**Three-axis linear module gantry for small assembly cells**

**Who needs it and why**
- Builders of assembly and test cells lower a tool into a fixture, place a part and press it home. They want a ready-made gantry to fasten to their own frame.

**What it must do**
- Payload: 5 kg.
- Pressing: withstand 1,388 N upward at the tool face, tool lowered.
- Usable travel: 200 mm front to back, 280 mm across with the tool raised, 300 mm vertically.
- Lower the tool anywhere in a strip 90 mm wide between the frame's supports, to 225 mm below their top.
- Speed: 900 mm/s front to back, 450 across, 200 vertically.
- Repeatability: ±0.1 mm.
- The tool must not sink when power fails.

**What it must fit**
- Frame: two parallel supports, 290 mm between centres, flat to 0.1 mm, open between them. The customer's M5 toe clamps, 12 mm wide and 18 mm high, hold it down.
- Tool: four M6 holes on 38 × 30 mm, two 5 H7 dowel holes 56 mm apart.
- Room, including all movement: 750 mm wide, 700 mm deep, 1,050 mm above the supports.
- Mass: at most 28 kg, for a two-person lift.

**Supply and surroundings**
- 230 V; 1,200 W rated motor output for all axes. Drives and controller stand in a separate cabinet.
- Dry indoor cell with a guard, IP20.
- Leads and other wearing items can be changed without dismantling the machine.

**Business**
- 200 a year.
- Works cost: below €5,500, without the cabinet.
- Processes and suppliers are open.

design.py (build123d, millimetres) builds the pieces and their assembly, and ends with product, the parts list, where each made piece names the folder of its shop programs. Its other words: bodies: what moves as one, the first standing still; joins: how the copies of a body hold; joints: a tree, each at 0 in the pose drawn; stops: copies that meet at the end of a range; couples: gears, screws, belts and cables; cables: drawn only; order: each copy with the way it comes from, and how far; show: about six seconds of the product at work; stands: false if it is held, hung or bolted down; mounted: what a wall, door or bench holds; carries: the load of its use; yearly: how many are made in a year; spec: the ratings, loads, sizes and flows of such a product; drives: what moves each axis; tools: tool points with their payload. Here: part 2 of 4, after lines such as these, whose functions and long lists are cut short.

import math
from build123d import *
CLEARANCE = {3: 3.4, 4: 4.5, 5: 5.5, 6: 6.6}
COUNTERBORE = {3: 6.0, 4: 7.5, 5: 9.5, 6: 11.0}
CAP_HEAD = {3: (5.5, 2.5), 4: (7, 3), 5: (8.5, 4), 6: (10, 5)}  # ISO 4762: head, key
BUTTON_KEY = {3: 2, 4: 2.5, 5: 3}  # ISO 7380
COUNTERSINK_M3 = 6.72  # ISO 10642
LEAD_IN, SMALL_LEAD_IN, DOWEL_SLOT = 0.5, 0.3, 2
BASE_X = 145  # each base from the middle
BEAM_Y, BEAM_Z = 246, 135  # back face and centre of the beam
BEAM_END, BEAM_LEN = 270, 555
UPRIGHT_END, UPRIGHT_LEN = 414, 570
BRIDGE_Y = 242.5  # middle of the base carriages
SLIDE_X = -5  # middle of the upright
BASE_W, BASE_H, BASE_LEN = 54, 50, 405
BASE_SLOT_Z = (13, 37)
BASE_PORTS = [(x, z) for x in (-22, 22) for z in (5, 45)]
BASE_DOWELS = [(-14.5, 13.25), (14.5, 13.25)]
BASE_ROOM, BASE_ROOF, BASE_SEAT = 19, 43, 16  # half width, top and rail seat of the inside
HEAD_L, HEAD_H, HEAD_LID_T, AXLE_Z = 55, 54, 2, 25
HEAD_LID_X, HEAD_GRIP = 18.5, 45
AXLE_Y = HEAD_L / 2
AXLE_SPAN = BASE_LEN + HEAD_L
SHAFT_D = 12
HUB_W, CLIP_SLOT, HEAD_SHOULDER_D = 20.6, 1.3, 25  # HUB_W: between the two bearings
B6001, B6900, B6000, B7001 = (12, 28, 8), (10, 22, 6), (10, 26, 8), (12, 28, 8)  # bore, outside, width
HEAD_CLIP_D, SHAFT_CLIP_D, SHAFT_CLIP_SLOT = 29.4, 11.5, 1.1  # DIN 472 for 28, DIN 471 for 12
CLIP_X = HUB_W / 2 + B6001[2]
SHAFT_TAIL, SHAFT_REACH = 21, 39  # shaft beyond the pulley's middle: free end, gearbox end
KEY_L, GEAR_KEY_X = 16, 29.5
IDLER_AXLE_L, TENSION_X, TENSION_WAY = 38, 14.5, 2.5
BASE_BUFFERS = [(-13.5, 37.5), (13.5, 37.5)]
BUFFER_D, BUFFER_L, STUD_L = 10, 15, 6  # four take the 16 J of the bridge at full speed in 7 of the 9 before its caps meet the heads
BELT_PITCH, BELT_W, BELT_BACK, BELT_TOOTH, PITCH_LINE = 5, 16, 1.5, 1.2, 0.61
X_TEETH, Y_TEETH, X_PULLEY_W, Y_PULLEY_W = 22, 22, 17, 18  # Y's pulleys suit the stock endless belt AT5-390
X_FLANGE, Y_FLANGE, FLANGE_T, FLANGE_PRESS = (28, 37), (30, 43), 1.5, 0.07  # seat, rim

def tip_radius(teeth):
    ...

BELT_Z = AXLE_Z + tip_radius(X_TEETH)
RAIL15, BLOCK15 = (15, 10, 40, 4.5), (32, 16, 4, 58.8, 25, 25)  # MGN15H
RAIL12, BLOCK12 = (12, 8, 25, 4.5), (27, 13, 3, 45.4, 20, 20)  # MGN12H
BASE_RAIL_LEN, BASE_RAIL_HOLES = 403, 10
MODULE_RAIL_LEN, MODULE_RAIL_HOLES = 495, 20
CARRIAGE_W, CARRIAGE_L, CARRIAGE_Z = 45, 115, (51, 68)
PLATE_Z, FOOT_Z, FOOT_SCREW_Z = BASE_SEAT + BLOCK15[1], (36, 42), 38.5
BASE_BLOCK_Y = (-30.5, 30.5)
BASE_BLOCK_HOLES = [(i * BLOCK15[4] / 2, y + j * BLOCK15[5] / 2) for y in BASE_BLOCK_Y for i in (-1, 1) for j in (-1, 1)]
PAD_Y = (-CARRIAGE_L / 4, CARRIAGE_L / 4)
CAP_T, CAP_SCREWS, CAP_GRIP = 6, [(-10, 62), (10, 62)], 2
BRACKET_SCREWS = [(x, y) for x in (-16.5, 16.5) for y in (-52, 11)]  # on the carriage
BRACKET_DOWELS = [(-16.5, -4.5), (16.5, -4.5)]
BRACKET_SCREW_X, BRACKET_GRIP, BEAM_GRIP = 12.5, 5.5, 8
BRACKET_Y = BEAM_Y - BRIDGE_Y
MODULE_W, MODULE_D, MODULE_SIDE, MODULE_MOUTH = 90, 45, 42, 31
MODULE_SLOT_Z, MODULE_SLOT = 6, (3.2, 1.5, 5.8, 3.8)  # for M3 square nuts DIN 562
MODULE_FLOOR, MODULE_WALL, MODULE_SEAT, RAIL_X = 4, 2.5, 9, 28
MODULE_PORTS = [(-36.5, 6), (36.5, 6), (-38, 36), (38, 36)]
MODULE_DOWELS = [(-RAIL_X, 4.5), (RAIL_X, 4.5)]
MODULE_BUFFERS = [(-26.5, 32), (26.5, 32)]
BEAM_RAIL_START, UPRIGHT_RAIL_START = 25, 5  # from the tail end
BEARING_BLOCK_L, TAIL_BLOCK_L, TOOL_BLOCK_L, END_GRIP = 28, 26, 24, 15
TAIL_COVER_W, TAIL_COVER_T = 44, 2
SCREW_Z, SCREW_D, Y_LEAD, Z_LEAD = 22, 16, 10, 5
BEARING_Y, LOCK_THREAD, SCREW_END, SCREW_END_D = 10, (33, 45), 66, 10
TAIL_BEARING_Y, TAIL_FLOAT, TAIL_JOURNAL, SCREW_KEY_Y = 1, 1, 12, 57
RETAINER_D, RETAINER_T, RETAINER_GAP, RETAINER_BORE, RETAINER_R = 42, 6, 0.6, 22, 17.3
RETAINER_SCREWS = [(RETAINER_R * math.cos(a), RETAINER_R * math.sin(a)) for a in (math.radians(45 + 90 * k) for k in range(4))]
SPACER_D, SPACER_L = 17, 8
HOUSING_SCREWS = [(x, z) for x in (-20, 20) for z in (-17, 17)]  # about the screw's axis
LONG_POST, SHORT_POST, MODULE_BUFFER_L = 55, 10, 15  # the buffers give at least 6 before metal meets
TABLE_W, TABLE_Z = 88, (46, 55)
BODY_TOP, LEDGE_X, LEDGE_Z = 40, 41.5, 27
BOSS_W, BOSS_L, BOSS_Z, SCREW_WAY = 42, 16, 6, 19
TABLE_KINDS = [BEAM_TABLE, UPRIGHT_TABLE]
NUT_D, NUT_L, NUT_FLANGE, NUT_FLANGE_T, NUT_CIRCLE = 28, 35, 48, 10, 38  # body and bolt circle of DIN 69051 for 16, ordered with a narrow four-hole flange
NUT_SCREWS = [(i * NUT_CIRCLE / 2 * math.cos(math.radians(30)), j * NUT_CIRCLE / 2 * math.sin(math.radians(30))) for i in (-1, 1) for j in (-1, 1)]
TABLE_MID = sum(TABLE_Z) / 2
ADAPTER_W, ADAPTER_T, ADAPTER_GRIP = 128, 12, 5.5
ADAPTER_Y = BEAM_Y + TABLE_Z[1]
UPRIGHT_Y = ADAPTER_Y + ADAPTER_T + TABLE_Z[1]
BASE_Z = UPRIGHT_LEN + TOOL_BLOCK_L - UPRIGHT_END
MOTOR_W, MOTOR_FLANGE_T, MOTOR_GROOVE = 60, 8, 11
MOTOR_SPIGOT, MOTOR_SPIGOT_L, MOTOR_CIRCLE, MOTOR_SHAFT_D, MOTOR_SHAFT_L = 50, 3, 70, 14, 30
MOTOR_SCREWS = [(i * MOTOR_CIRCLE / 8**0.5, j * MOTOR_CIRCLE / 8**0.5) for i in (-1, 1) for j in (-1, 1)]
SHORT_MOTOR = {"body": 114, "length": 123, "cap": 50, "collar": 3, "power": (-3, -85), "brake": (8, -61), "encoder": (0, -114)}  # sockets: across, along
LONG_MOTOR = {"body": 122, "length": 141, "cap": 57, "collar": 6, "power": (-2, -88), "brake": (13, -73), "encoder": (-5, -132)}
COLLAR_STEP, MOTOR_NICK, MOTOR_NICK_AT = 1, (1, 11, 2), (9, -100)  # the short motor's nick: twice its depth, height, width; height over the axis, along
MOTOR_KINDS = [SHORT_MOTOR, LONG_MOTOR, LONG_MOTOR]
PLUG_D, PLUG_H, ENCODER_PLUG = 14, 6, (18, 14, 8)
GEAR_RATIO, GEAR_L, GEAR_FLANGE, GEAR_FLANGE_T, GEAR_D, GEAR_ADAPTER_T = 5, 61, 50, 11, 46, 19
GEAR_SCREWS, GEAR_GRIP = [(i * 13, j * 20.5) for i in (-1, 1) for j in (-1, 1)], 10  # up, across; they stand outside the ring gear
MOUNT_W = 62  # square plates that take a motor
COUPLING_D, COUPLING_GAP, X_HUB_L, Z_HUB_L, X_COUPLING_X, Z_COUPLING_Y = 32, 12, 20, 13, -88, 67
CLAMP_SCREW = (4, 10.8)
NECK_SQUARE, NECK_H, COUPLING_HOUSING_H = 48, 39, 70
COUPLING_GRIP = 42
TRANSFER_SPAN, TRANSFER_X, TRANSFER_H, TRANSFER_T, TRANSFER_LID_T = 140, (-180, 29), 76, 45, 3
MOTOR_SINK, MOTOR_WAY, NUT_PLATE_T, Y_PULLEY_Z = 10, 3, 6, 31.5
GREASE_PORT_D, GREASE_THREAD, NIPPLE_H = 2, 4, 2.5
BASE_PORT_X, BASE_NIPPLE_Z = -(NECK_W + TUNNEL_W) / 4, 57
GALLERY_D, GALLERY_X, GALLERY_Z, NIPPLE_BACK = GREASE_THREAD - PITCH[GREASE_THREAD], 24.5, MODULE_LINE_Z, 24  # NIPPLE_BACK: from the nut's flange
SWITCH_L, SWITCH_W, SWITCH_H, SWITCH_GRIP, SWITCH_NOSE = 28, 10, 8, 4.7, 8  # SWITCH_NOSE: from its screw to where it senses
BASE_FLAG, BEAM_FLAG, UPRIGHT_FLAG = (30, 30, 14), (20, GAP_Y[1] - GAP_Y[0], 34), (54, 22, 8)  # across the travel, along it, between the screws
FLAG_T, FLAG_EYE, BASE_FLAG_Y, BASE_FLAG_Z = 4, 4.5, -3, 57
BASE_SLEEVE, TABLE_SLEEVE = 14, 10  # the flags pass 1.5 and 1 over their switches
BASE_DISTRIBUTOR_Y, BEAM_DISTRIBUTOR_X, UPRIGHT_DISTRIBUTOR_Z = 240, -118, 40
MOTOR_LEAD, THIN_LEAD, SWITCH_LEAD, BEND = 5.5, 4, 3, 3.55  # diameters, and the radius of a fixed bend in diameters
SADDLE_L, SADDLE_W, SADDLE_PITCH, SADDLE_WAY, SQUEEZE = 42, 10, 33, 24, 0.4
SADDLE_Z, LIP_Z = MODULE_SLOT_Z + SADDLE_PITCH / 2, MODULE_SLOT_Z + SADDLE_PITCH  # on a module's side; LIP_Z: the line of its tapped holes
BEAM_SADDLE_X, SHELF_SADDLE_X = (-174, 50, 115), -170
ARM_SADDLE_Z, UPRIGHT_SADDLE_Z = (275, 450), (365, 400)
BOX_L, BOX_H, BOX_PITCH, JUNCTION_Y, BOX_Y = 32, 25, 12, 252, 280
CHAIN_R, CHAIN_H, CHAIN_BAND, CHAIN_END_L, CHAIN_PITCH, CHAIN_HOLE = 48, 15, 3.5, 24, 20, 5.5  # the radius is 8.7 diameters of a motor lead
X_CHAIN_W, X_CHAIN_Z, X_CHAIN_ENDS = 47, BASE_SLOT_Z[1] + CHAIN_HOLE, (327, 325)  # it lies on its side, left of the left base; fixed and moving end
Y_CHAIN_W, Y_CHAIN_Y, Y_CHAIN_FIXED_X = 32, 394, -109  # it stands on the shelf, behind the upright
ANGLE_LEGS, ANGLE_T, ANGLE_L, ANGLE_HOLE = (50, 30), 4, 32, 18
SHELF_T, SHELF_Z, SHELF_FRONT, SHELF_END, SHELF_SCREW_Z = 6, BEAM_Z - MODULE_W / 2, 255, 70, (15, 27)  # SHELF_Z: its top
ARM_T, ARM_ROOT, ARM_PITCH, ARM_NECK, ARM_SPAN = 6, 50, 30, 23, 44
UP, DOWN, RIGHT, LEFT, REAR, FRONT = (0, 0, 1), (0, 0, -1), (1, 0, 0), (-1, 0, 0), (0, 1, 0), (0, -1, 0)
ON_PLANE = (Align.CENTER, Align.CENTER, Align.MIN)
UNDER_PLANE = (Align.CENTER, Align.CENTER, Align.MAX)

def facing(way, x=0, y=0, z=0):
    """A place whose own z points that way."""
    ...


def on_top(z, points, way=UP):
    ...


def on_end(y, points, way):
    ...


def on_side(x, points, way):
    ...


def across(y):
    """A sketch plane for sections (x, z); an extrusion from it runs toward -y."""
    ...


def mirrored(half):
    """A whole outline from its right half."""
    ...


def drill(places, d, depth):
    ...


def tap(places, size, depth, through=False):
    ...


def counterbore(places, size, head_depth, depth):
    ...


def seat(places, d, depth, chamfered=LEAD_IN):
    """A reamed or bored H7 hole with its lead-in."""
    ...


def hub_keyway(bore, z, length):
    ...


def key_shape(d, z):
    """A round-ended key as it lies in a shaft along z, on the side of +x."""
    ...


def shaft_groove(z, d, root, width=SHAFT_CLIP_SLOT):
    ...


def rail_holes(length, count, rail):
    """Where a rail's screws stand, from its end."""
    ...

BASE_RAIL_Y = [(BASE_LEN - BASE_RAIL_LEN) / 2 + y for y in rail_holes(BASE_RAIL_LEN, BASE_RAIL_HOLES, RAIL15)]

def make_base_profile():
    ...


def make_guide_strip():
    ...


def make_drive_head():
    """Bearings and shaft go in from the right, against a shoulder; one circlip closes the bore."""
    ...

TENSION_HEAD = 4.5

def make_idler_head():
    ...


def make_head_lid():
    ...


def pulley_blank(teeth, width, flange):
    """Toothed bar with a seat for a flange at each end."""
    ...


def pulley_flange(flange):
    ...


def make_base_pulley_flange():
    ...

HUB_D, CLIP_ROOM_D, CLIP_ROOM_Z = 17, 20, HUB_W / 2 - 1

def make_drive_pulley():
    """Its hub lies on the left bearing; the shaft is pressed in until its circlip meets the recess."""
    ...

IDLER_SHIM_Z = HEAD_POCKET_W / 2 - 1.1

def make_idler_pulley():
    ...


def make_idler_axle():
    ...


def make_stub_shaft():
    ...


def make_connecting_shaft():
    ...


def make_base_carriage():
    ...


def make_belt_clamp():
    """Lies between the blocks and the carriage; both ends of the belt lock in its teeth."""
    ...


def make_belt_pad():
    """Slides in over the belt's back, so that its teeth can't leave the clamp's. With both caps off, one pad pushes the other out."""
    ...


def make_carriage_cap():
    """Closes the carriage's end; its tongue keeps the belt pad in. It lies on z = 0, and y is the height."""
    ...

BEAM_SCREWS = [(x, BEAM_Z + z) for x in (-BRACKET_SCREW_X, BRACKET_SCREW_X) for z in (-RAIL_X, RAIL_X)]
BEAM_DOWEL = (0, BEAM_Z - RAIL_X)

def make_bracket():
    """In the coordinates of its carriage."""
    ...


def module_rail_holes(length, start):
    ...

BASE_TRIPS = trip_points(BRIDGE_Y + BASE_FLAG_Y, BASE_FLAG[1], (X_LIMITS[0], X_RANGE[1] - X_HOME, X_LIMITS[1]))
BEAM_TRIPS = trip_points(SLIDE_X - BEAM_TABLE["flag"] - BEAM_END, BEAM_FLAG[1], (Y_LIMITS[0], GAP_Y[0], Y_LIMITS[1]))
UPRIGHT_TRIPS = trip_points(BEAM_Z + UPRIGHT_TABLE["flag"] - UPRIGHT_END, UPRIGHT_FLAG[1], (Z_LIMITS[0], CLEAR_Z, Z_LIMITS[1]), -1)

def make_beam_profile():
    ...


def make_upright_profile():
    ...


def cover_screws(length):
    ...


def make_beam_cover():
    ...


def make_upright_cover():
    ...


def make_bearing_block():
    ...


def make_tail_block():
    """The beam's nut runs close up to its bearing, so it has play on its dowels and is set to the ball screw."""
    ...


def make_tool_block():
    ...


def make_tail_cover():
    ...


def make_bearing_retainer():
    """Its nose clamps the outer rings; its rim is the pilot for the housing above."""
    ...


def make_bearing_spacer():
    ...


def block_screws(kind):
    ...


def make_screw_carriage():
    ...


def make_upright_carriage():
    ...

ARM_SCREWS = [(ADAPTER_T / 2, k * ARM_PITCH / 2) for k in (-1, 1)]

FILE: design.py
def make_nut_plate():
    with BuildPart() as plate:
        with BuildSketch():
            RectangleRounded(MOTOR_W, MOTOR_W, 5)
            Circle(Y_FLANGE[1] / 2 + 1.5, mode=Mode.SUBTRACT)
        extrude(amount=NUT_PLATE_T)
        tap(on_top(NUT_PLATE_T, MOTOR_SCREWS), 5, NUT_PLATE_T, through=True)
        tap([facing(LEFT, -MOTOR_W / 2, 0, NUT_PLATE_T / 2)], 3, MOTOR_W / 2, through=True)
    return plate.part


Y_PULLEY_FACE, LIP_STEP = Y_PULLEY_W / 2 + FLANGE_T, 2
MOTOR_PULLEY_BORE = (MOTOR_SHAFT_D, MOTOR_SINK + MOTOR_SHAFT_L - Y_PULLEY_Z + Y_PULLEY_FACE)  # diameter, depth
SCREW_PULLEY_BORE = (SCREW_END_D, SCREW_END - BEARING_BLOCK_L - Y_PULLEY_Z + Y_PULLEY_FACE)


def transfer_pulley(bore, depth):
    """A lip at the end of its bore stops on the shaft's end, which brings both pulleys in line."""
    with BuildPart() as pulley:
        add(pulley_blank(Y_TEETH, Y_PULLEY_W, Y_FLANGE))
        Hole((bore - LIP_STEP) / 2)
        seat([facing(DOWN, z=-Y_PULLEY_FACE)], bore, depth)
        hub_keyway(bore, -Y_PULLEY_FACE, 2 * Y_PULLEY_FACE)
        tap([facing(RIGHT, tip_radius(Y_TEETH))], 4, tip_radius(Y_TEETH) - bore / 2, through=True)
    return pulley.part


def make_motor_pulley():
    return transfer_pulley(*MOTOR_PULLEY_BORE)


def make_screw_pulley():
    return transfer_pulley(*SCREW_PULLEY_BORE)


def make_pulley_flange():
    return pulley_flange(Y_FLANGE)


KEY_WINDOW = (CLAMP_SCREW[1], Z_COUPLING_Y - BEARING_BLOCK_L + (COUPLING_GAP + Z_HUB_L) / 2)


def make_coupling_housing():
    top = COUPLING_HOUSING_H
    with BuildPart() as housing:
        with BuildSketch():
            RectangleRounded(NECK_SQUARE, NECK_SQUARE, 1.5)
        extrude(amount=NECK_H)
        with BuildSketch(Plane.XY.offset(NECK_H)):
            RectangleRounded(MOUNT_W, MOUNT_W, 1.5)
        extrude(amount=top - NECK_H)
        seat([facing(DOWN)], RETAINER_D, top)
        seat([facing(UP, z=top)], MOTOR_SPIGOT, MOTOR_SPIGOT_L + 1)
        counterbore(on_top(top, HOUSING_SCREWS), 4, top - COUPLING_GRIP, top)
        tap(on_top(top, MOTOR_SCREWS), 5, 10)
        drill(on_end(MOUNT_W / 2, [KEY_WINDOW], REAR), 8, MOUNT_W / 2)  # for the key of the coupling's upper screw
    return housing.part


# ======== Switch flags and cable holders

def switch_flag(length, width, pitch):
    with BuildPart() as flag:
        with BuildSketch():
            with Locations((FLAG_EYE, 0)):
                RectangleRounded(length, width, 2, align=(Align.MAX, Align.CENTER))
            with GridLocations(0, pitch, 1, 2):
                Circle(CLEARANCE[3] / 2, mode=Mode.SUBTRACT)
        extrude(amount=FLAG_T)
    return flag.part


def make_base_flag():
    return switch_flag(*BASE_FLAG)


def make_beam_flag():
    return switch_flag(*BEAM_FLAG)


def make_flag():
    return switch_flag(*UPRIGHT_FLAG)


SADDLE_SCREWS = [(-SADDLE_PITCH / 2, 0), (SADDLE_PITCH / 2, 0)]


def make_cable_saddle():
    """Grips two motor leads and, beyond its step, two thin ones by their jackets."""
    with BuildPart() as saddle:
        with BuildSketch():
            RectangleRounded(SADDLE_L, SADDLE_W, 1)
        extrude(amount=SWITCH_H)
        Box(SADDLE_WAY, SADDLE_W, THIN_LEAD - SQUEEZE, align=ON_PLANE, mode=Mode.SUBTRACT)
        Box(SADDLE_WAY / 2, SADDLE_W, MOTOR_LEAD - SQUEEZE, align=(Align.MAX, Align.CENTER, Align.MIN), mode=Mode.SUBTRACT)
        counterbore(on_top(SWITCH_H, SADDLE_SCREWS), 3, SWITCH_H - SWITCH_GRIP, SWITCH_H)
    return saddle.part


CHAIN_SPAN = 2 * CHAIN_R + CHAIN_H  # between the faces that a chain's two ends are screwed to
CHAIN_HOLES = [(i * CHAIN_HOLE, j * CHAIN_HOLE) for i in (-1, 1) for j in (-1, 1)]
CHAIN_SCREWS = CHAIN_HOLES[:2]
ANGLE_REACH = SHELF_Z - SHELF_T - X_CHAIN_Z
ANGLE_SCREWS = [(k * ANGLE_HOLE / 2, ANGLE_HOLE) for k in (-1, 1)]
X_CHAIN_FACE, Y_CHAIN_TOP = -BASE_X - BASE_W / 2 - CHAIN_SPAN, SHELF_Z + CHAIN_SPAN


def make_chain_bracket():
    """Stock angle along y; its long leg carries the moving end of a cable chain."""
    long, short = ANGLE_LEGS
    with BuildPart() as bracket:
        with BuildSketch(across(0)):
            Polygon((0, 0), (long, 0), (long, ANGLE_T), (ANGLE_T, ANGLE_T), (ANGLE_T, short), (0, short), align=None)
        extrude(amount=ANGLE_L / 2, both=True)
        tap(on_top(ANGLE_T, [(ANGLE_REACH + x, y) for x, y in CHAIN_HOLES]), 3, ANGLE_T, through=True)
        drill(on_side(0, ANGLE_SCREWS, LEFT), CLEARANCE[4], ANGLE_T)
    return bracket.part


SHELF_SCREWS = [(BEAM_END - BEAM_LEN - TAIL_BLOCK_L / 2, BEAM_Y + z) for z in SHELF_SCREW_Z]


def make_cable_shelf():
    """Hangs under the tail block, tows the X chain and bears the Y chain. x and y are the robot's."""
    left, front, rear = X_CHAIN_FACE - ANGLE_LEGS[1], Y_CHAIN_Y - SADDLE_L / 2, Y_CHAIN_Y + SADDLE_L / 2
    with BuildPart() as shelf:
        with BuildSketch() as outline:
            Polygon((left, SHELF_FRONT), (X_CHAIN_FACE, SHELF_FRONT), (X_CHAIN_FACE, front), (SHELF_END, front), (SHELF_END, rear), (left, rear), align=None)
            fillet(outline.vertices(), 5)
            with Locations(*SHELF_SCREWS):
                Circle(CLEARANCE[5] / 2, mode=Mode.SUBTRACT)
        extrude(amount=SHELF_T)
        tap(on_top(SHELF_T, [(X_CHAIN_FACE - z, X_CHAIN_ENDS[1] + y) for y, z in ANGLE_SCREWS]), 4, SHELF_T, through=True)
        holes = [(Y_CHAIN_FIXED_X + y, Y_CHAIN_Y - x) for x, y in CHAIN_SCREWS] + [(SHELF_SADDLE_X, Y_CHAIN_Y + x) for x, _ in SADDLE_SCREWS]
        tap(on_top(SHELF_T, holes), 3, SHELF_T, through=True)
    return shelf.part


ARM_Y = Y_CHAIN_Y - ADAPTER_Y
ARM_SADDLES = [*[Pos(z - BEAM_Z, ARM_Y, ARM_T) * Rot(0, 0, 90) for z in ARM_SADDLE_Z], Pos(ARM_SADDLE_Z[1] - BEAM_Z, ARM_Y + ARM_SPAN, ARM_T) * Rot(0, 0, -90)]


def make_cable_arm():
    """Tows the Y chain, and holds the upright's leads so high that their loop always hangs clear of it. x is the height over the beam's middle."""
    front, rear, root = ARM_Y - SADDLE_L / 2, ARM_Y + SADDLE_L / 2, ARM_ROOT / 2
    chin, top = Y_CHAIN_TOP + 5 - BEAM_Z, ARM_SADDLE_Z[1] - BEAM_Z
    with BuildPart() as arm:
        with BuildSketch() as outline:
            Polygon((-root, 0), (root, 0), (root, front - ARM_NECK), (chin + ARM_NECK, front - ARM_NECK), (chin + 3 * ARM_NECK, front), (top + SADDLE_W, front),
                    (top + SADDLE_W, rear + ARM_SPAN), (top - SADDLE_W, rear + ARM_SPAN), (top - SADDLE_W, rear), (chin, rear), (chin, front), (-root, front), align=None)
            fillet(outline.vertices(), 3)
            with Locations(*[(z, y) for y, z in ARM_SCREWS]):
                Circle(CLEARANCE[4] / 2, mode=Mode.SUBTRACT)
        extrude(amount=ARM_T)
        tap(on_top(ARM_T, [(Y_CHAIN_TOP - BEAM_Z + z, ARM_Y + y) for y, z in ANGLE_SCREWS]), 4, ARM_T, through=True)
        tap([saddle * Pos(x, y) for saddle in ARM_SADDLES for x, y in SADDLE_SCREWS], 3, ARM_T, through=True)
    return arm.part


# ======== Bought parts

def hex_socket(z, key, depth):
    with BuildSketch(Plane.XY.offset(z - depth)) as socket:
        RegularPolygon(key / 2, 6, major_radius=False)
    extrude(socket.sketch, amount=depth, mode=Mode.SUBTRACT)


def make_cap_screw(size, length):
    head, key = CAP_HEAD[size]
    with BuildPart() as screw:
        Cylinder(head / 2, size, align=ON_PLANE)
        Cylinder(size / 2, length, align=UNDER_PLANE)
        hex_socket(size, key, 0.55 * size)
    return screw.part


def make_button_screw(length, size=3):
    rim, crown = (0.95 * size, size / 12), (0.38 * size, 0.55 * size)
    with BuildPart() as screw:
        with BuildSketch(Plane.XZ):
            with BuildLine():
                Polyline(crown, (0, crown[1]), (0, -length), (size / 2, -length), (size / 2, 0), (rim[0], 0), rim)
                RadiusArc(rim, crown, -1.2 * size)
            make_face()
        revolve(axis=Axis.Z)
        hex_socket(crown[1], BUTTON_KEY[size], size / 3)
    return screw.part


def make_countersunk_screw(length):
    with BuildPart() as screw:
        Cone(1.5, COUNTERSINK_M3 / 2, COUNTERSINK_M3 / 2 - 1.5, align=UNDER_PLANE)
        Cylinder(1.5, length, align=UNDER_PLANE)
        hex_socket(0, 2, 1.1)
    return screw.part


def make_set_screw(size, length):
    with BuildPart() as screw:
        Cylinder(size / 2, length, align=UNDER_PLANE)
        hex_socket(0, size / 2, 0.39 * length)
    return screw.part


def make_dowel(d, length):
    with BuildPart() as pin:
        Cylinder(d / 2, length, align=ON_PLANE)
        chamfer(pin.edges().filter_by(GeomType.CIRCLE), d / 10)
    return pin.part


def make_ring(bore, outside, width):
    with BuildPart() as ring:
        Cylinder(outside / 2, width, align=ON_PLANE)
        Hole(bore / 2)
    return ring.part


def make_bearing(bore, outside, width):
    """Inner and outer ring."""
    shoulder = round(bore + 0.32 * (outside - bore), 1)
    return make_ring(bore, shoulder, width), make_ring(shoulder + 0.2, outside, width)


def make_circlip(bore, outside, width):
    with BuildPart() as clip:
        add(make_ring(bore, outside, width))
        Box(outside, outside / 6, width, align=(Align.MIN, Align.CENTER, Align.MIN), mode=Mode.SUBTRACT)
    return clip.part


def make_end_cap():
    with BuildPart() as cap:
        Cylinder(HEAD_SHOULDER_D / 2, 4, align=UNDER_PLANE)
        drill([facing(DOWN, z=-4)], HEAD_SHOULDER_D - 4, 2.5)
    return cap.part


def make_grease_nipple():
    with BuildPart() as nipple:
        with BuildSketch():
            RegularPolygon(3, 6, major_radius=False)
        extrude(amount=NIPPLE_H)
        Cylinder(GREASE_THREAD / 2, GREASE_THREAD, align=UNDER_PLANE)
        with Locations((0, 0, NIPPLE_H)):
            CounterSinkHole(0.75, 2, NIPPLE_H + GREASE_THREAD, 120)
    return nipple.part


def make_square_nut(size, side, height):
    with BuildPart() as nut:
        Box(side, side, height, align=UNDER_PLANE)
        Hole(size / 2)
    return nut.part


def make_locknut():
    with BuildPart() as nut:
        add(make_ring(B7001[0], 22, 8))
        with PolarLocations(11, 4):
            Box(4, 3, 8, align=ON_PLANE, mode=Mode.SUBTRACT)
    return nut.part


def make_buffer(length):
    with BuildPart() as buffer:
        Cylinder(BUFFER_D / 2, length, align=ON_PLANE)
        fillet(buffer.edges().filter_by(GeomType.CIRCLE).sort_by(Axis.Z)[-1], 1)
        Cylinder(2, STUD_L, align=UNDER_PLANE)
    return buffer.part


def make_stop_post(length):
    with BuildPart() as post:
        with BuildSketch():
            RegularPolygon(4, 6, major_radius=False)
        extrude(amount=length)
        Cylinder(2, STUD_L, align=UNDER_PLANE)
        drill([facing(UP, z=length)], 4, STUD_L + 1)
    return post.part


def rail_section(rail, play=0):
    width, height = rail[0] / 2 + play, rail[1] + play
    race = rail[1] - 2.5
    with BuildSketch() as section:
        Polygon(*mirrored([(width, 0), (width, race - 1), (width - 1, race), (width, race + 1), (width, height)]), align=None)
    return section.sketch


def make_rail(rail, length, count):
    with BuildPart() as bar:
        extrude(across(length) * rail_section(rail), amount=length, dir=FRONT)
        counterbore(on_top(rail[1], [(0, y) for y in rail_holes(length, count, rail)]), 3, rail[3], rail[1])
    return bar.part


def block_holes(block):
    return [(i * block[4] / 2, j * block[5] / 2) for i in (-1, 1) for j in (-1, 1)]


def make_block(rail, block, port_x):
    width, top, under, length = block[:4]
    with BuildPart() as body:
        with Locations((0, 0, under)):
            Box(width, 0.72 * length, top - under, align=ON_PLANE)
            Box(width - 0.6, length, top - under - 0.4, align=ON_PLANE)  # ball returns and end seals
        extrude(across(0) * rail_section(rail, 0.03), amount=length, both=True, mode=Mode.SUBTRACT)
        drill(on_top(top, block_holes(block)), 3, 4)
        with BuildSketch(Plane.XY.offset(top)):  # grease port
            SlotCenterToCenter(2 * abs(port_x), GREASE_PORT_D)
        extrude(amount=-0.5, mode=Mode.SUBTRACT)
    return body.part


def make_ball_screw(length):
    """Along z, with 0 at the profile's drive end; its ends come machined."""
    tail = -length - TAIL_BEARING_Y
    with BuildPart() as screw:
        for d, start, end in ((B6000[0], -length - TAIL_JOURNAL, tail), (SCREW_D, tail, BEARING_Y), (B7001[0], BEARING_Y, LOCK_THREAD[1]), (SCREW_END_D, LOCK_THREAD[1], SCREW_END)):
            with Locations((0, 0, start)):
                Cylinder(d / 2, end - start, align=ON_PLANE)
        ends = screw.edges().filter_by(GeomType.CIRCLE).sort_by(Axis.Z)
        chamfer([ends[0], ends[-1]], LEAD_IN)
        shaft_groove(tail - B6000[2] - SHAFT_CLIP_SLOT / 2, B6000[0], 9.6)
        add(key_shape(SCREW_END_D, SCREW_KEY_Y), mode=Mode.SUBTRACT)
    return screw.part


def make_ball_nut():
    with BuildPart() as nut:
        with BuildSketch():
            Circle(NUT_FLANGE / 2)
            Rectangle(BOSS_W, 2 * (SCREW_Z - BOSS_Z), mode=Mode.INTERSECT)
            with Locations(*NUT_SCREWS):
                Circle(CLEARANCE[5] / 2, mode=Mode.SUBTRACT)
        extrude(amount=NUT_FLANGE_T)
        Cylinder(NUT_D / 2 - 0.01, NUT_L, align=UNDER_PLANE)
        Hole(SCREW_D / 2 + 0.03)
        drill([facing(FRONT, 0, -NUT_D / 2, -NIPPLE_BACK)], GREASE_PORT_D, NUT_D / 2)
    return nut.part


def make_belt(teeth, span):
    """Round two like pulleys at x = 0 and x = span; its width lies along z."""
    land = tip_radius(teeth)
    runs = [Location((k * BELT_PITCH, way * land, 0), 90 * way) for k in range(round(span / BELT_PITCH) + 1) for way in (-1, 1)]
    wraps = [Pos(x, 0) * Rot(0, 0, start + 360 * k / teeth) * Pos(land, 0) for x, start in ((0, 90), (span, -90)) for k in range(1, teeth // 2)]
    with BuildPart() as belt:
        with BuildSketch():
            with Locations((span / 2, 0)):
                SlotCenterToCenter(span, 2 * (land + BELT_BACK))
                SlotCenterToCenter(span, 2 * land, mode=Mode.SUBTRACT)
            with Locations(*runs, *wraps):
                Polygon((-BELT_TOOTH, -1.25), (0.3, -1.9), (0.3, 1.9), (-BELT_TOOTH, 1.25), align=None)
        extrude(amount=BELT_W / 2, both=True)
    return belt.part


def plug_pin(d=9):
    """The keyed spigot of a plug."""
    with BuildPart() as pin:
        Cylinder(d / 2, 5, align=UNDER_PLANE)
        with Locations((0, d / 2)):
            Box(d / 4.5, d / 4.5, 5, align=UNDER_PLANE)
    return pin.part


def socket_place(kind, socket):
    return facing(REAR, kind[socket][0], MOTOR_W / 2 - 2 * (socket == "encoder" and kind is SHORT_MOTOR), kind[socket][1])


ROTOR_D, ROTOR_Z, ROTOR_L = 30, (-80, -15), 100


def make_motor(kind):
    """The shaft comes out along +z from the flange's face; the sockets are on +y."""
    with BuildPart() as motor:
        with BuildSketch():
            RectangleRounded(MOTOR_W, MOTOR_W, 4)
            with Locations(*MOTOR_SCREWS):
                Circle(CLEARANCE[5] / 2, mode=Mode.SUBTRACT)
        extrude(amount=-MOTOR_FLANGE_T)
        with BuildSketch(Plane.XY.offset(-MOTOR_FLANGE_T)):
            Rectangle(MOTOR_W, MOTOR_W)
            with PolarLocations(MOTOR_CIRCLE / 2 + 10, 4, 45):  # corner grooves for the screws
                SlotCenterToCenter(20, MOTOR_GROOVE, mode=Mode.SUBTRACT)
        extrude(amount=MOTOR_FLANGE_T - kind["body"])
        with Locations((0, 0, -kind["body"])):  # encoder cap on its collar
            Cylinder(kind["cap"] / 2, kind["length"] - kind["body"], align=UNDER_PLANE)
            Cylinder(kind["cap"] / 2 + COLLAR_STEP, kind["collar"], align=UNDER_PLANE)
        fillet(motor.edges().sort_by(Axis.Z)[0], 1.5)
        if kind is SHORT_MOTOR:
            with Locations((MOTOR_W / 2, *MOTOR_NICK_AT)):
                Box(*MOTOR_NICK, mode=Mode.SUBTRACT)
        Cylinder(MOTOR_SPIGOT / 2 - 0.01, MOTOR_SPIGOT_L, align=ON_PLANE)
        with Locations(socket_place(kind, "encoder")):
            Box(ENCODER_PLUG[0], ENCODER_PLUG[1], 8, align=UNDER_PLANE)
            Box(ENCODER_PLUG[0] + 1, ENCODER_PLUG[1] + 1, 3, align=ON_PLANE, mode=Mode.SUBTRACT)
        with Locations(*[socket_place(kind, s) for s in ("power", "brake", "encoder")]):
            add(plug_pin(), mode=Mode.SUBTRACT)
        drill([facing(UP, z=MOTOR_SPIGOT_L)], MOTOR_SHAFT_D + 0.06, ROTOR_L + 5)
        with Locations((0, 0, sum(ROTOR_Z) / 2)):
            Cylinder(ROTOR_D / 2 + 0.5, ROTOR_Z[1] - ROTOR_Z[0] + 0.1, mode=Mode.SUBTRACT)
    return motor.part


def make_motor_rotor():
    with BuildPart() as rotor:
        with Locations((0, 0, MOTOR_SHAFT_L)):
            Cylinder(MOTOR_SHAFT_D / 2, MOTOR_SHAFT_L + ROTOR_L, align=UNDER_PLANE)
        chamfer(rotor.edges().sort_by(Axis.Z)[-1], LEAD_IN)
        with Locations((0, 0, ROTOR_Z[0])):
            Cylinder(ROTOR_D / 2, ROTOR_Z[1] - ROTOR_Z[0], align=ON_PLANE)
        add(key_shape(MOTOR_SHAFT_D, MOTOR_SHAFT_L - 1 - KEY_L / 2))
    return rotor.part


def make_power_plug():
    with BuildPart() as plug:
        Cylinder(PLUG_D / 2, PLUG_H, align=ON_PLANE)
        fillet(plug.edges().sort_by(Axis.Z)[-1], 1)
        add(plug_pin())
    return plug.part


def make_encoder_plug():
    with BuildPart() as plug:
        Box(*ENCODER_PLUG, align=ON_PLANE)
        fillet(plug.edges().group_by(Axis.Z)[-1], 1.5)
        add(plug_pin())
    return plug.part


GEAR_HUB_D, GEAR_OUT_Z, GEAR_IN_Z, GEAR_SET_SCREW_Z = 24, -7, 56.5, 5  # the output's hub reaches into the head
GEAR_SET_D, GEAR_SET_Z = 35, (14, 28)  # sun, planets and carrier, inside a ring that is unbroken to 41 across
GEAR_IN_L, GEAR_COLLAR_D, GEAR_COLLAR_L, GEAR_COLLAR_BACK = GEAR_IN_Z - GEAR_SET_Z[1] - 0.5, 30, 5, 7
GEAR_SET_SCREW = facing(LEFT, -SHAFT_D / 2 - 5, 0, GEAR_SET_SCREW_Z)  # underneath, opposite the key


def make_gearbox():
    """From its output face at z = 0 to the motor's at +z."""
    with BuildPart() as case:
        with BuildSketch():
            RectangleRounded(GEAR_FLANGE, GEAR_FLANGE, 3)
        extrude(amount=GEAR_FLANGE_T)
        Cylinder(GEAR_D / 2, GEAR_L, align=ON_PLANE)
        with BuildSketch(Plane.XY.offset(GEAR_L)):
            RectangleRounded(MOUNT_W, MOUNT_W, 3)
        extrude(amount=-GEAR_ADAPTER_T)
        Cylinder(B6001[1] / 2 - 0.01, 4, align=UNDER_PLANE)
        counterbore(on_top(GEAR_L, GEAR_SCREWS), 4, GEAR_L - GEAR_GRIP, GEAR_L)  # these leave shallow scallops in the barrel
        drill(on_top(GEAR_L, MOTOR_SCREWS), 5, 11)
        drill([facing(UP, z=GEAR_L)], MOTOR_SPIGOT, MOTOR_SPIGOT_L + 1)
        drill([facing(LEFT, -GEAR_FLANGE / 2, 0, GEAR_SET_SCREW_Z)], CLEARANCE[5], GEAR_FLANGE / 2)
        Hole(GEAR_HUB_D / 2 + 0.03)
        with Locations((0, 0, sum(GEAR_SET_Z) / 2)):
            Cylinder(GEAR_SET_D / 2 + 0.03, GEAR_SET_Z[1] - GEAR_SET_Z[0] + 0.1, mode=Mode.SUBTRACT)
        with Locations((0, 0, GEAR_IN_Z - GEAR_IN_L + GEAR_COLLAR_BACK)):  # the input's bearing
            Cylinder(GEAR_COLLAR_D / 2 + 0.03, GEAR_COLLAR_L + 0.1, mode=Mode.SUBTRACT)
    return case.part


def make_gearbox_output():
    depth = SHAFT_REACH + 1 - BASE_W / 2 - GEAR_OUT_Z
    with BuildPart() as hub:
        with Locations((0, 0, GEAR_SET_Z[0])):
            Cylinder(GEAR_HUB_D / 2, GEAR_SET_Z[0] - GEAR_OUT_Z, align=UNDER_PLANE)
            Cylinder(GEAR_SET_D / 2, GEAR_SET_Z[1] - GEAR_SET_Z[0], align=ON_PLANE)
        seat([facing(DOWN, z=GEAR_OUT_Z)], SHAFT_D, depth)
        hub_keyway(SHAFT_D, GEAR_OUT_Z, depth)
        drill([facing(LEFT, -GEAR_HUB_D / 2, 0, GEAR_SET_SCREW_Z)], 5, GEAR_HUB_D / 2)
    return hub.part


def make_gearbox_input():
    with BuildPart() as hub:
        Cylinder(GEAR_HUB_D / 2, GEAR_IN_L, align=ON_PLANE)
        with Locations((0, 0, GEAR_IN_L - GEAR_COLLAR_BACK)):
            Cylinder(GEAR_COLLAR_D / 2, GEAR_COLLAR_L)
        drill([facing(DOWN)], MOTOR_SHAFT_D, GEAR_IN_L - 1)
        hub_keyway(MOTOR_SHAFT_D, 0, GEAR_IN_L - 1)
    return hub.part


def sectors(count, start, angle, inner):
    """Jaws of a coupling, or the gaps between its spider's legs."""
    half = math.radians(angle / 2)
    with BuildSketch() as legs:
        with PolarLocations(0, count, start):
            Polygon((1, 0), (COUPLING_D, -COUPLING_D * math.tan(half)), (COUPLING_D, COUPLING_D * math.tan(half)), align=None)
        Circle(COUPLING_D / 2, mode=Mode.INTERSECT)
        Circle(inner, mode=Mode.SUBTRACT)
    return legs.sketch


def clamp_place(length):
    return facing(RIGHT, CLAMP_SCREW[0], CLAMP_SCREW[1], -(COUPLING_GAP + length) / 2)


def make_coupling_hub(bore, length, keyed=False):
    """z = 0 is the middle of the coupling; the hub lies below."""
    face = -COUPLING_GAP / 2
    with BuildPart() as hub:
        with Locations((0, 0, face)):
            Cylinder(COUPLING_D / 2, length, align=UNDER_PLANE)
        chamfer(hub.edges().sort_by(Axis.Z)[0], 1)
        extrude(Plane.XY.offset(face) * sectors(3, 30, 40, 11), amount=COUPLING_GAP - 1, dir=UP)
        Hole(bore / 2)
        with Locations((0, 0, face)):  # slit
            Box(1, COUPLING_D, length, align=(Align.CENTER, Align.MIN, Align.MAX), mode=Mode.SUBTRACT)
        drill([clamp_place(length)], CLEARANCE[4], CLAMP_SCREW[0])
        drill([clamp_place(length)], 4, COUPLING_D)
        drill([clamp_place(length) * Pos(0, 0, COUPLING_D)], COUNTERBORE[4], COUPLING_D)
        if keyed:
            hub_keyway(bore, face - length, length)
    return hub.part


def make_coupling_spider():
    with BuildPart() as spider:
        with BuildSketch():
            Circle(COUPLING_D / 2 - 0.3)
            add(sectors(6, 30, 40, 11), mode=Mode.SUBTRACT)
            Circle(9.5, mode=Mode.SUBTRACT)
        extrude(amount=COUPLING_GAP / 2 - 1, both=True)
    return spider.part


def make_switch():
    """It lies on z = 0 and senses toward +z; its nose is at +y, its lead at -y."""
    with BuildPart() as switch:
        Box(SWITCH_W, SWITCH_L, SWITCH_H, align=ON_PLANE)
        chamfer(switch.edges().group_by(Axis.Z)[-1], 0.8)
        counterbore([facing(UP, z=SWITCH_H)], 3, SWITCH_H - SWITCH_GRIP, SWITCH_H)
        drill([facing(UP, 0, SWITCH_NOSE, SWITCH_H)], 6, 0.2)
    return switch.part


SENSOR_PLUG, LEAD_PLUG = (6.5, 12, 4), (11, 18, 7)  # diameter, length, spigot


def make_straight_plug(d, length, spigot):
    with BuildPart() as plug:
        Cylinder(d / 2, length, align=ON_PLANE)
        chamfer(plug.edges().sort_by(Axis.Z)[-1], d / 10)
        add(plug_pin(spigot))
    return plug.part


DISTRIBUTOR_W, DISTRIBUTOR_L = 15, 24
DISTRIBUTOR_SOCKETS = [facing(way, k * DISTRIBUTOR_W / 4, way[1] * DISTRIBUTOR_L / 2, SWITCH_H / 2) for way in (REAR, FRONT) for k in (1, -1)]


def make_distributor():
    """It lies on z = 0 along y, with two sockets in each end; it is as low as a switch, so that the flag passes over it."""
    with BuildPart() as block:
        Box(DISTRIBUTOR_W, DISTRIBUTOR_L, SWITCH_H, align=ON_PLANE)
        with Locations(*DISTRIBUTOR_SOCKETS):
            add(plug_pin(SENSOR_PLUG[2]), mode=Mode.SUBTRACT)
        counterbore([facing(UP, z=SWITCH_H)], 3, SWITCH_H - SWITCH_GRIP, SWITCH_H)
    return block.part


JUNCTION_WAYS, CONNECTOR_WAYS = [-12.5 + k * BOX_PITCH / 2 for k in range(7)], [0, BOX_PITCH / 2]  # heights over the T-slot
BOX_SCREWS = [(0, -BOX_PITCH / 2), (0, BOX_PITCH / 2)]


def box_sockets(ways, way=REAR):
    """In two staggered rows; each has its key at another angle, so that no plug fits its neighbour."""
    return [facing(way, x, way[1] * BOX_L / 2, (7, 17.5)[k % 2]) * Rot(0, 0, 45 * k) for k, x in enumerate(ways)]


def make_socket_box(ways):
    """It lies on z = 0. The robot's leads plug in at +y, the cabinet's at -y."""
    with BuildPart() as box:
        with Locations(((ways[0] + ways[-1]) / 2, 0)):
            Box(ways[-1] - ways[0] + BOX_PITCH, BOX_L, BOX_H, align=ON_PLANE)
        fillet(box.edges().filter_by(Axis.Y).group_by(Axis.Z)[-1], 2)
        with Locations(*box_sockets(ways), *box_sockets(ways, FRONT)):
            add(plug_pin(LEAD_PLUG[2]), mode=Mode.SUBTRACT)
        counterbore(on_top(BOX_H, BOX_SCREWS), 3, BOX_H - SWITCH_GRIP, BOX_H)
    return box.part


CHAIN_PLATE = 4.7


def make_chain_end(width):
    """It lies on z = 0; the links go on toward +y, and the leads are tied to the comb at -y."""
    inside = width - 2 * CHAIN_BAND
    with BuildPart() as end:
        Box(width, CHAIN_END_L, CHAIN_H, align=ON_PLANE)
        chamfer(end.edges().filter_by(Axis.X).group_by(Axis.Y)[0].sort_by(Axis.Z)[-1], CHAIN_H / 2)
        with Locations((0, 0, CHAIN_PLATE)):
            Box(inside, CHAIN_END_L, CHAIN_H, align=ON_PLANE, mode=Mode.SUBTRACT)
        with Locations((0, -CHAIN_END_L / 2)):
            with GridLocations(6, 0, int(inside / 6), 1):
                Box(2, 5, CHAIN_PLATE, align=ON_PLANE, mode=Mode.SUBTRACT)
        with Locations(*on_top(CHAIN_PLATE, CHAIN_HOLES)):
            CounterSinkHole(CLEARANCE[3] / 2, COUNTERSINK_M3 / 2, CHAIN_PLATE, 90)
    return end.part


# ======== Places

LEVEL = Pos(0, 0, BASE_Z)
BASES = [LEVEL * Pos(-BASE_X, 0, 0), LEVEL * Pos(BASE_X, 0, 0)]
BASE_PROFILES = [b * Pos(0, HEAD_L, 0) for b in BASES]
IDLER_HEADS = [b * Pos(0, BASE_LEN + 2 * HEAD_L, 0) * Rot(0, 0, 180) for b in BASES]
HEADS = [BASES[0], IDLER_HEADS[0], BASES[1], IDLER_HEADS[1]]
AXLES = [b * facing(RIGHT, 0, AXLE_Y, AXLE_Z) for b in BASES]
IDLERS = [b * facing(RIGHT, 0, AXLE_Y + AXLE_SPAN, AXLE_Z) for b in BASES]
CARRIAGES = [b * Pos(0, BRIDGE_Y, 0) for b in BASES]
FLIP = Rot(180, 0, 0)
BOTH_WAYS = [Pos(), FLIP]
BOTH_ENDS = [Pos(), Rot(0, 0, 180)]
X_COUPLING = LEVEL * facing(RIGHT, X_COUPLING_X, AXLE_Y, AXLE_Z)
GEARBOX = AXLES[1] * Pos(0, 0, BASE_W / 2)

BEAM = LEVEL * Location(Plane((BEAM_END, BEAM_Y, BEAM_Z), x_dir=UP, z_dir=REAR))
UPRIGHT = LEVEL * Location(Plane((SLIDE_X, UPRIGHT_Y, UPRIGHT_END), x_dir=RIGHT, z_dir=FRONT))
MODULES, LENGTHS, RAIL_STARTS = [BEAM, UPRIGHT], [BEAM_LEN, UPRIGHT_LEN], [BEAM_RAIL_START, UPRIGHT_RAIL_START]
TAILS = [m * Pos(0, -n, 0) * Rot(0, 0, 180) for m, n in zip(MODULES, LENGTHS)]
END_BLOCKS = [BEAM, TAILS[0], UPRIGHT, TAILS[1]]
SCREWS = [m * facing(REAR, 0, 0, SCREW_Z) for m in MODULES]
TABLES = [BEAM * Pos(0, SLIDE_X - BEAM_END, 0) * Rot(0, 0, 180), UPRIGHT * Pos(0, BEAM_Z - UPRIGHT_END, 0)]
NUTS = [t * facing(REAR, 0, kind["body"][1], SCREW_Z) for t, kind in zip(TABLES, TABLE_KINDS)]

WIPERS = [t * end for t, kind in zip(TABLES, TABLE_KINDS) for end in (facing(FRONT, 0, kind["table"][0]), Rot(0, 0, 180) * facing(FRONT, 0, -kind["table"][1]))]
RETAINERS = [s * Pos(0, 0, BEARING_BLOCK_L + RETAINER_GAP) for s in SCREWS]
TAIL_BEARINGS = [s * Pos(0, 0, -n - TAIL_BEARING_Y - B6000[2]) for s, n in zip(SCREWS, LENGTHS)]
TAIL_COVER = TAILS[0] * facing(REAR, 0, TAIL_BLOCK_L, SCREW_Z)
STOPS = [(BEAM, LONG_POST), (TAILS[0], SHORT_POST), (UPRIGHT, LONG_POST), (TAILS[1], 0)]
ADAPTER = LEVEL * Pos(SLIDE_X, ADAPTER_Y, BEAM_Z)
TRANSFER = LEVEL * Location(Plane((BEAM_END + BEARING_BLOCK_L, BEAM_Y + SCREW_Z, BEAM_Z), x_dir=REAR, z_dir=RIGHT))
Y_PULLEYS = [TRANSFER * Pos(x, 0, Y_PULLEY_Z) * Rot(0, 0, -90) for x in (-TRANSFER_SPAN, 0)]
COUPLING_HOUSING = LEVEL * Pos(SLIDE_X, UPRIGHT_Y - SCREW_Z, UPRIGHT_END + BEARING_BLOCK_L)
Z_COUPLING = SCREWS[1] * Pos(0, 0, Z_COUPLING_Y) * Rot(0, 0, 90)
SCREW_TURNS = [SCREWS[0] * Rot(0, 0, 180), SCREWS[1] * Rot(0, 0, 90)]
MOTORS = [GEARBOX * Pos(0, 0, GEAR_L) * FLIP * Rot(0, 0, -90), TRANSFER * Pos(-TRANSFER_SPAN, 0, MOTOR_SINK), COUPLING_HOUSING * Pos(0, 0, COUPLING_HOUSING_H) * FLIP]
ROTORS = [MOTORS[0] * Rot(0, 0, 90), MOTORS[1] * Rot(0, 0, -90), MOTORS[2] * Rot(0, 0, -90)]
PLUGS = {s: [m * socket_place(kind, s) for m, kind in zip(MOTORS, MOTOR_KINDS)] for s in ("power", "brake", "encoder")}


def far_side(frame, width, y, z, nose=1):
    """A place on a module's left side, with its y along the module or against it."""
    return frame * facing(LEFT, -width / 2, y, z) * Rot(0, 0, 90 - 90 * nose)


BASE_SWITCHES = [far_side(BASES[1], BASE_W, y, BASE_SLOT_Z[1], nose) for y, nose in BASE_TRIPS]
BEAM_SWITCHES = [far_side(BEAM, MODULE_W, y, LIP_Z, nose) for y, nose in BEAM_TRIPS]
UPRIGHT_SWITCHES = [far_side(UPRIGHT, MODULE_W, y, z, nose) for (y, nose), z in zip(UPRIGHT_TRIPS, (MODULE_SLOT_Z, LIP_Z, MODULE_SLOT_Z))]
DISTRIBUTORS = [far_side(BASES[1], BASE_W, BASE_DISTRIBUTOR_Y, BASE_SLOT_Z[1]), far_side(BEAM, MODULE_W, BEAM_DISTRIBUTOR_X - BEAM_END, LIP_Z),
                far_side(UPRIGHT, MODULE_W, UPRIGHT_DISTRIBUTOR_Z - UPRIGHT_END, MODULE_SLOT_Z)]
X_PLUGS, Y_PLUGS, Z_PLUGS = ([d * socket for socket in DISTRIBUTOR_SOCKETS] for d in DISTRIBUTORS)
FLAGS = [CARRIAGES[1] * facing(LEFT, -CARRIAGE_W / 2 - BASE_SLEEVE, BASE_FLAG_Y, BASE_FLAG_Z),
         *[t * facing((kind["far side"], 0, 0), kind["far side"] * (TABLE_W / 2 + TABLE_SLEEVE), kind["flag"], TABLE_MID) for t, kind in zip(TABLES, TABLE_KINDS)]]
FLAG_EYES = [[f * Pos(0, k * flag[2] / 2, 0) for k in (-1, 1)] for f, flag in zip(FLAGS, (BASE_FLAG, BEAM_FLAG, UPRIGHT_FLAG))]
JUNCTION = far_side(BASES[0], BASE_W, JUNCTION_Y, BASE_SLOT_Z[1])
CONNECTOR_BOX = BASES[1] * facing(RIGHT, BASE_W / 2, BOX_Y, BASE_SLOT_Z[1])
JUNCTION_PLUGS, CONNECTOR_PLUGS = [JUNCTION * p for p in box_sockets(JUNCTION_WAYS)], [CONNECTOR_BOX * p for p in box_sockets(CONNECTOR_WAYS)]
SHELF = LEVEL * Pos(0, 0, SHELF_Z - SHELF_T)
ARM = ADAPTER * facing(LEFT, -ADAPTER_W / 2)
CHAIN_BRACKETS = [SHELF * Location(Plane((X_CHAIN_FACE, X_CHAIN_ENDS[1], 0), x_dir=DOWN, z_dir=LEFT)),
                  LEVEL * Location(Plane((SLIDE_X - ADAPTER_W / 2 - ARM_T, Y_CHAIN_Y, Y_CHAIN_TOP), x_dir=LEFT, z_dir=UP))]
X_CHAIN = [far_side(BASES[0], BASE_W, X_CHAIN_ENDS[0], X_CHAIN_Z), CHAIN_BRACKETS[0] * Pos(ANGLE_REACH, 0, 0) * FLIP]  # fixed end, moving end
Y_CHAIN = [SHELF * Pos(Y_CHAIN_FIXED_X, Y_CHAIN_Y, SHELF_T) * Rot(0, 0, -90), CHAIN_BRACKETS[1] * Pos(ANGLE_REACH, 0, 0) * FLIP * Rot(0, 0, 90)]
SADDLES = [*[far_side(BEAM, MODULE_W, x - BEAM_END, SADDLE_Z) for x in BEAM_SADDLE_X], SHELF * Pos(SHELF_SADDLE_X, Y_CHAIN_Y, SHELF_T) * Rot(0, 0, 90),
           *[ARM * saddle for saddle in ARM_SADDLES], *[UPRIGHT * facing(DOWN, 0, z - UPRIGHT_END, 0) * Rot(0, 0, 180) for z in UPRIGHT_SADDLE_Z]]
BOX_HOLES = [box * Pos(x, y, 0) for box in (CONNECTOR_BOX, JUNCTION) for x, y in BOX_SCREWS]
BASE_NUTS = [*BASE_SWITCHES, DISTRIBUTORS[0], *BOX_HOLES, *[X_CHAIN[0] * Pos(x, y, 0) for x, y in CHAIN_SCREWS]]
SMALL_NUTS = [*[s * Pos(-SADDLE_PITCH / 2, 0, 0) for s in SADDLES[:3]], *UPRIGHT_SWITCHES[::2], DISTRIBUTORS[2]]


def each(frames, places, part):
    """A copy at each of the places in each of the frames."""
    return [f * p * part for f in frames for p in places]


def on_tables(places, part):
    """A copy at each of the places that either screw carriage has."""
    return [t * p * part for t, kind in zip(TABLES, TABLE_KINDS) for p in places(kind)]


def lifted(*heights):
    return [Pos(0, 0, h) for h in heights]


if __name__ == "__main__":
    m3x8, m3x10, m4x16, m5x16, m5x20, m6x14 = (make_cap_screw(*s) for s in ((3, 8), (3, 10), (4, 16), (5, 16), (5, 20), (6, 14)))
    m3x6_button, m3x8_button = make_button_screw(6), make_button_screw(8)
    dowel4, dowel5, buffer, motor, rotor = make_dowel(4, 12), make_dowel(5, 12), make_buffer(MODULE_BUFFER_L), make_motor(LONG_MOTOR), make_motor_rotor()
    inner6001, outer6001 = make_bearing(*B6001)
    inner6900, outer6900 = make_bearing(*B6900)
    inner6000, outer6000 = make_bearing(*B6000)
    inner7001, outer7001 = make_bearing(*B7001)
    rail12, block12, nut, spider = make_rail(RAIL12, MODULE_RAIL_LEN, MODULE_RAIL_HOLES), make_block(RAIL12, BLOCK12, RAIL_X - GALLERY_X), make_ball_nut(), make_coupling_spider()
    key4, power_plug, lead_plug, nipple = key_shape(SHAFT_D, 0), make_power_plug(), make_straight_plug(*LEAD_PLUG), make_grease_nipple()
    outward = lambda z: [w * Pos(0, 0, z) for w in BOTH_WAYS]
    cap_places = [e * facing(FRONT, 0, -CARRIAGE_L / 2, 0) for e in BOTH_ENDS]
    assembly = Compound(children=[
        *each(BASE_PROFILES, [Pos()], make_base_profile()),  # Base profile
        *each(BASE_PROFILES, [Pos(0, BASE_LEN / 2, 0) * e for e in BOTH_ENDS], make_guide_strip()),  # Belt guide strip
        *each(BASE_PROFILES, [Pos(0, (BASE_LEN - BASE_RAIL_LEN) / 2, BASE_SEAT)], make_rail(RAIL15, BASE_RAIL_LEN, BASE_RAIL_HOLES)),  # Base rail
        *each(BASE_PROFILES, on_top(BASE_SEAT + RAIL15[1] - RAIL15[3], [(0, y) for y in BASE_RAIL_Y]), m3x10),  # Base rail screw
        *each(BASES, [Pos()], make_drive_head()),  # Drive head
        *each(IDLER_HEADS, [Pos()], make_idler_head()),  # Idler head
        *each(HEADS, on_end(HEAD_L + 5.5, BASE_DOWELS, FRONT), make_dowel(3, 10)),  # Head dowel
        *each(HEADS, on_end(HEAD_L - HEAD_GRIP, BASE_PORTS, FRONT), make_cap_screw(4, 55)),  # Head screw
        *each(HEADS, on_end(HEAD_L, BASE_BUFFERS, REAR), make_buffer(BUFFER_L)),  # Base buffer
        *each(HEADS, [Pos(0, AXLE_Y, HEAD_H)], make_head_lid()),  # Head lid
        *each(HEADS, [Pos(x, AXLE_Y, HEAD_H + HEAD_LID_T) for x in (-HEAD_LID_X, HEAD_LID_X)], m3x6_button),  # Head lid screw
        *each(AXLES, [Pos()], make_drive_pulley()),  # Drive pulley
        *each(AXLES + IDLERS, outward(X_PULLEY_W / 2), make_base_pulley_flange()),  # Base pulley flange
        AXLES[0] * make_stub_shaft(),  # Stub shaft-1
        AXLES[1] * make_connecting_shaft(),  # Connecting shaft-1
        *each([*AXLES, AXLES[1] * Pos(0, 0, GEAR_KEY_X)], [Pos()], key4),  # Shaft key
        *each(AXLES, outward(HUB_W / 2), inner6001),  # Pulley bearing inner ring
        *each(AXLES, outward(HUB_W / 2), outer6001),  # Pulley bearing outer ring
        *each(AXLES, lifted(CLIP_X), make_circlip(24.4, HEAD_CLIP_D, 1.2)),  # Head circlip
        *each(AXLES, lifted(CLIP_ROOM_Z), make_circlip(SHAFT_CLIP_D, 15, 1)),  # Shaft circlip
        AXLES[0] * FLIP * Pos(0, 0, BASE_W / 2 - LEAD_IN) * make_end_cap(),  # Bore cap-1
        *each(IDLERS, [Pos()], make_idler_pulley()),  # Idler pulley
        *each(IDLERS, [Pos()], make_idler_axle()),  # Idler axle
        *each(IDLERS, outward(IDLER_SHIM_Z - B6900[2]), inner6900),  # Idler bearing inner ring
        *each(IDLERS, outward(IDLER_SHIM_Z - B6900[2]), outer6900),  # Idler bearing outer ring
        *each(IDLERS, outward(IDLER_SHIM_Z), make_ring(10.1, 13, 1)),  # Idler shim
        *each(IDLER_HEADS, on_end(TENSION_HEAD, [(-TENSION_X, AXLE_Z), (TENSION_X, AXLE_Z)], FRONT), make_cap_screw(4, 30)),  # Tension screw
        *each(AXLES, [Rot(0, 0, -90)], make_belt(X_TEETH, AXLE_SPAN)),  # Base belt
        *each([X_COUPLING], BOTH_WAYS, make_coupling_hub(SHAFT_D, X_HUB_L)),  # Shaft coupling hub
        X_COUPLING * spider,  # Shaft coupling spider-1
        *each([X_COUPLING], [w * clamp_place(X_HUB_L) for w in BOTH_WAYS], make_cap_screw(4, 12)),  # Coupling screw
        *each([Z_COUPLING], [w * clamp_place(Z_HUB_L) for w in BOTH_WAYS], make_cap_screw(4, 12)),  # Coupling screw
        GEARBOX * make_gearbox(),  # Gearbox-1
        GEARBOX * make_gearbox_output(),  # Gearbox output-1
        GEARBOX * Pos(0, 0, GEAR_IN_Z) * FLIP * make_gearbox_input(),  # Gearbox input-1
        *each([GEARBOX], on_top(GEAR_GRIP, GEAR_SCREWS), m4x16),  # Gearbox screw
        GEARBOX * GEAR_SET_SCREW * make_set_screw(5, 5),  # Gearbox set screw-1
        *each(CARRIAGES, [Pos(0, y, BASE_SEAT) for y in BASE_BLOCK_Y], make_block(RAIL15, BLOCK15, BASE_PORT_X)),  # Base block
        *each(CARRIAGES, [Pos()], make_belt_clamp()),  # Belt clamp
        *each(CARRIAGES, [Pos()], make_base_carriage()),  # Base carriage
        *each(CARRIAGES, on_top(FOOT_SCREW_Z, BASE_BLOCK_HOLES), m3x10),  # Base block screw
        *each(CARRIAGES, [Pos(0, y, BELT_Z + BELT_BACK) for y in PAD_Y], make_belt_pad()),  # Belt pad
        *each(CARRIAGES, cap_places, make_carriage_cap()),  # Carriage cap
        *each(CARRIAGES, [c * p for c in cap_places for p in on_top(CAP_GRIP, CAP_SCREWS)], m3x8),  # Carriage cap screw
        *each(CARRIAGES, [Pos()], make_bracket()),  # Bracket
        *each(CARRIAGES, on_top(CARRIAGE_Z[1] - 6, BRACKET_DOWELS), dowel4),  # Bracket dowel
        *each(CARRIAGES, on_top(CARRIAGE_Z[1] + BRACKET_GRIP, BRACKET_SCREWS), m5x16),  # Bracket screw
        *each(CARRIAGES, on_end(BRACKET_Y - 6, [BEAM_DOWEL], REAR), dowel4),  # Beam dowel
        *each(CARRIAGES, on_end(BRACKET_Y - BEAM_GRIP, BEAM_SCREWS, FRONT), make_cap_screw(6, 16)),  # Beam screw
        BEAM * make_beam_profile(),  # Beam profile-1
        UPRIGHT * make_upright_profile(),  # Upright profile-1
        *[m * Pos(x, s - n, MODULE_SEAT) * rail12 for m, n, s in zip(MODULES, LENGTHS, RAIL_STARTS) for x in (-RAIL_X, RAIL_X)],  # Module rail
        *[m * p * m3x8 for m, n, s in zip(MODULES, LENGTHS, RAIL_STARTS) for p in on_top(MODULE_SEAT + RAIL12[1] - RAIL12[3], module_rail_holes(n, s))],  # Module rail screw
        BEAM * make_beam_cover(),  # Beam cover-1
        UPRIGHT * make_upright_cover(),  # Upright cover-1
        *each(END_BLOCKS, on_top(MODULE_D, cover_screws(0)[:2]), make_countersunk_screw(8)),  # Cover screw
        *each(MODULES, [Pos()], make_bearing_block()),  # Bearing block
        TAILS[0] * make_tail_block(),  # Tail block-1
        TAILS[1] * make_tool_block(),  # Tool block-1
        *each(END_BLOCKS, on_end(-6, MODULE_DOWELS, REAR), dowel4),  # End dowel
        *each(END_BLOCKS, on_end(END_GRIP, MODULE_PORTS, REAR), make_cap_screw(5, 25)),  # End screw
        *each(MODULES, on_end(0, MODULE_BUFFERS, FRONT), make_stop_post(LONG_POST)),  # Long stop post
        *each(TAILS[:1], on_end(0, MODULE_BUFFERS, FRONT), make_stop_post(SHORT_POST)),  # Short stop post
        *[e * p * buffer for e, post in STOPS for p in on_end(-post, MODULE_BUFFERS, FRONT)],  # Module buffer
        TAIL_COVER * make_tail_cover(),  # Tail cover-1
        *each([TAIL_COVER], on_top(TAIL_COVER_T, RETAINER_SCREWS), m3x8_button),  # Tail cover screw
        SCREW_TURNS[0] * make_ball_screw(BEAM_LEN),  # Y ball screw-1
        SCREW_TURNS[1] * make_ball_screw(UPRIGHT_LEN),  # Z ball screw-1
        NUTS[0] * nut,  # Y ball nut-1
        NUTS[1] * nut,  # Z ball nut-1
        *each(NUTS, on_top(NUT_FLANGE_T, NUT_SCREWS), m5x20),  # Nut screw
        *each(SCREWS, lifted(BEARING_Y, BEARING_Y + B7001[2]), inner7001),  # Thrust bearing inner ring
        *each(SCREWS, lifted(BEARING_Y, BEARING_Y + B7001[2]), outer7001),  # Thrust bearing outer ring
        *each(RETAINERS, [Pos()], make_bearing_retainer()),  # Bearing retainer
        *each(RETAINERS, on_top(RETAINER_T, RETAINER_SCREWS), make_cap_screw(3, 12)),  # Retainer screw
        *each(SCREWS, lifted(BEARING_Y + 2 * B7001[2]), make_bearing_spacer()),  # Bearing spacer
        *each(SCREWS, lifted(BEARING_Y + 2 * B7001[2] + SPACER_L), make_locknut()),  # Locknut
        *each(TAIL_BEARINGS, [Pos()], inner6000),  # Tail bearing inner ring
        *each(TAIL_BEARINGS, [Pos()], outer6000),  # Tail bearing outer ring
        *each(TAIL_BEARINGS, [FLIP], make_circlip(9.6, 13.2, 1)),  # Tail circlip
        *each(SCREW_TURNS, [Pos()], key_shape(SCREW_END_D, SCREW_KEY_Y)),  # Screw key
        TABLES[0] * make_screw_carriage(),  # Screw carriage-1
        TABLES[1] * make_upright_carriage(),  # Upright carriage-1
        *on_tables(lambda kind: [Pos(x, y, MODULE_SEAT) for x in (-RAIL_X, RAIL_X) for y in kind["blocks"]], block12),  # Module block
        *on_tables(lambda kind: on_top(LEDGE_Z, block_screws(kind)), m3x8),  # Module block screw
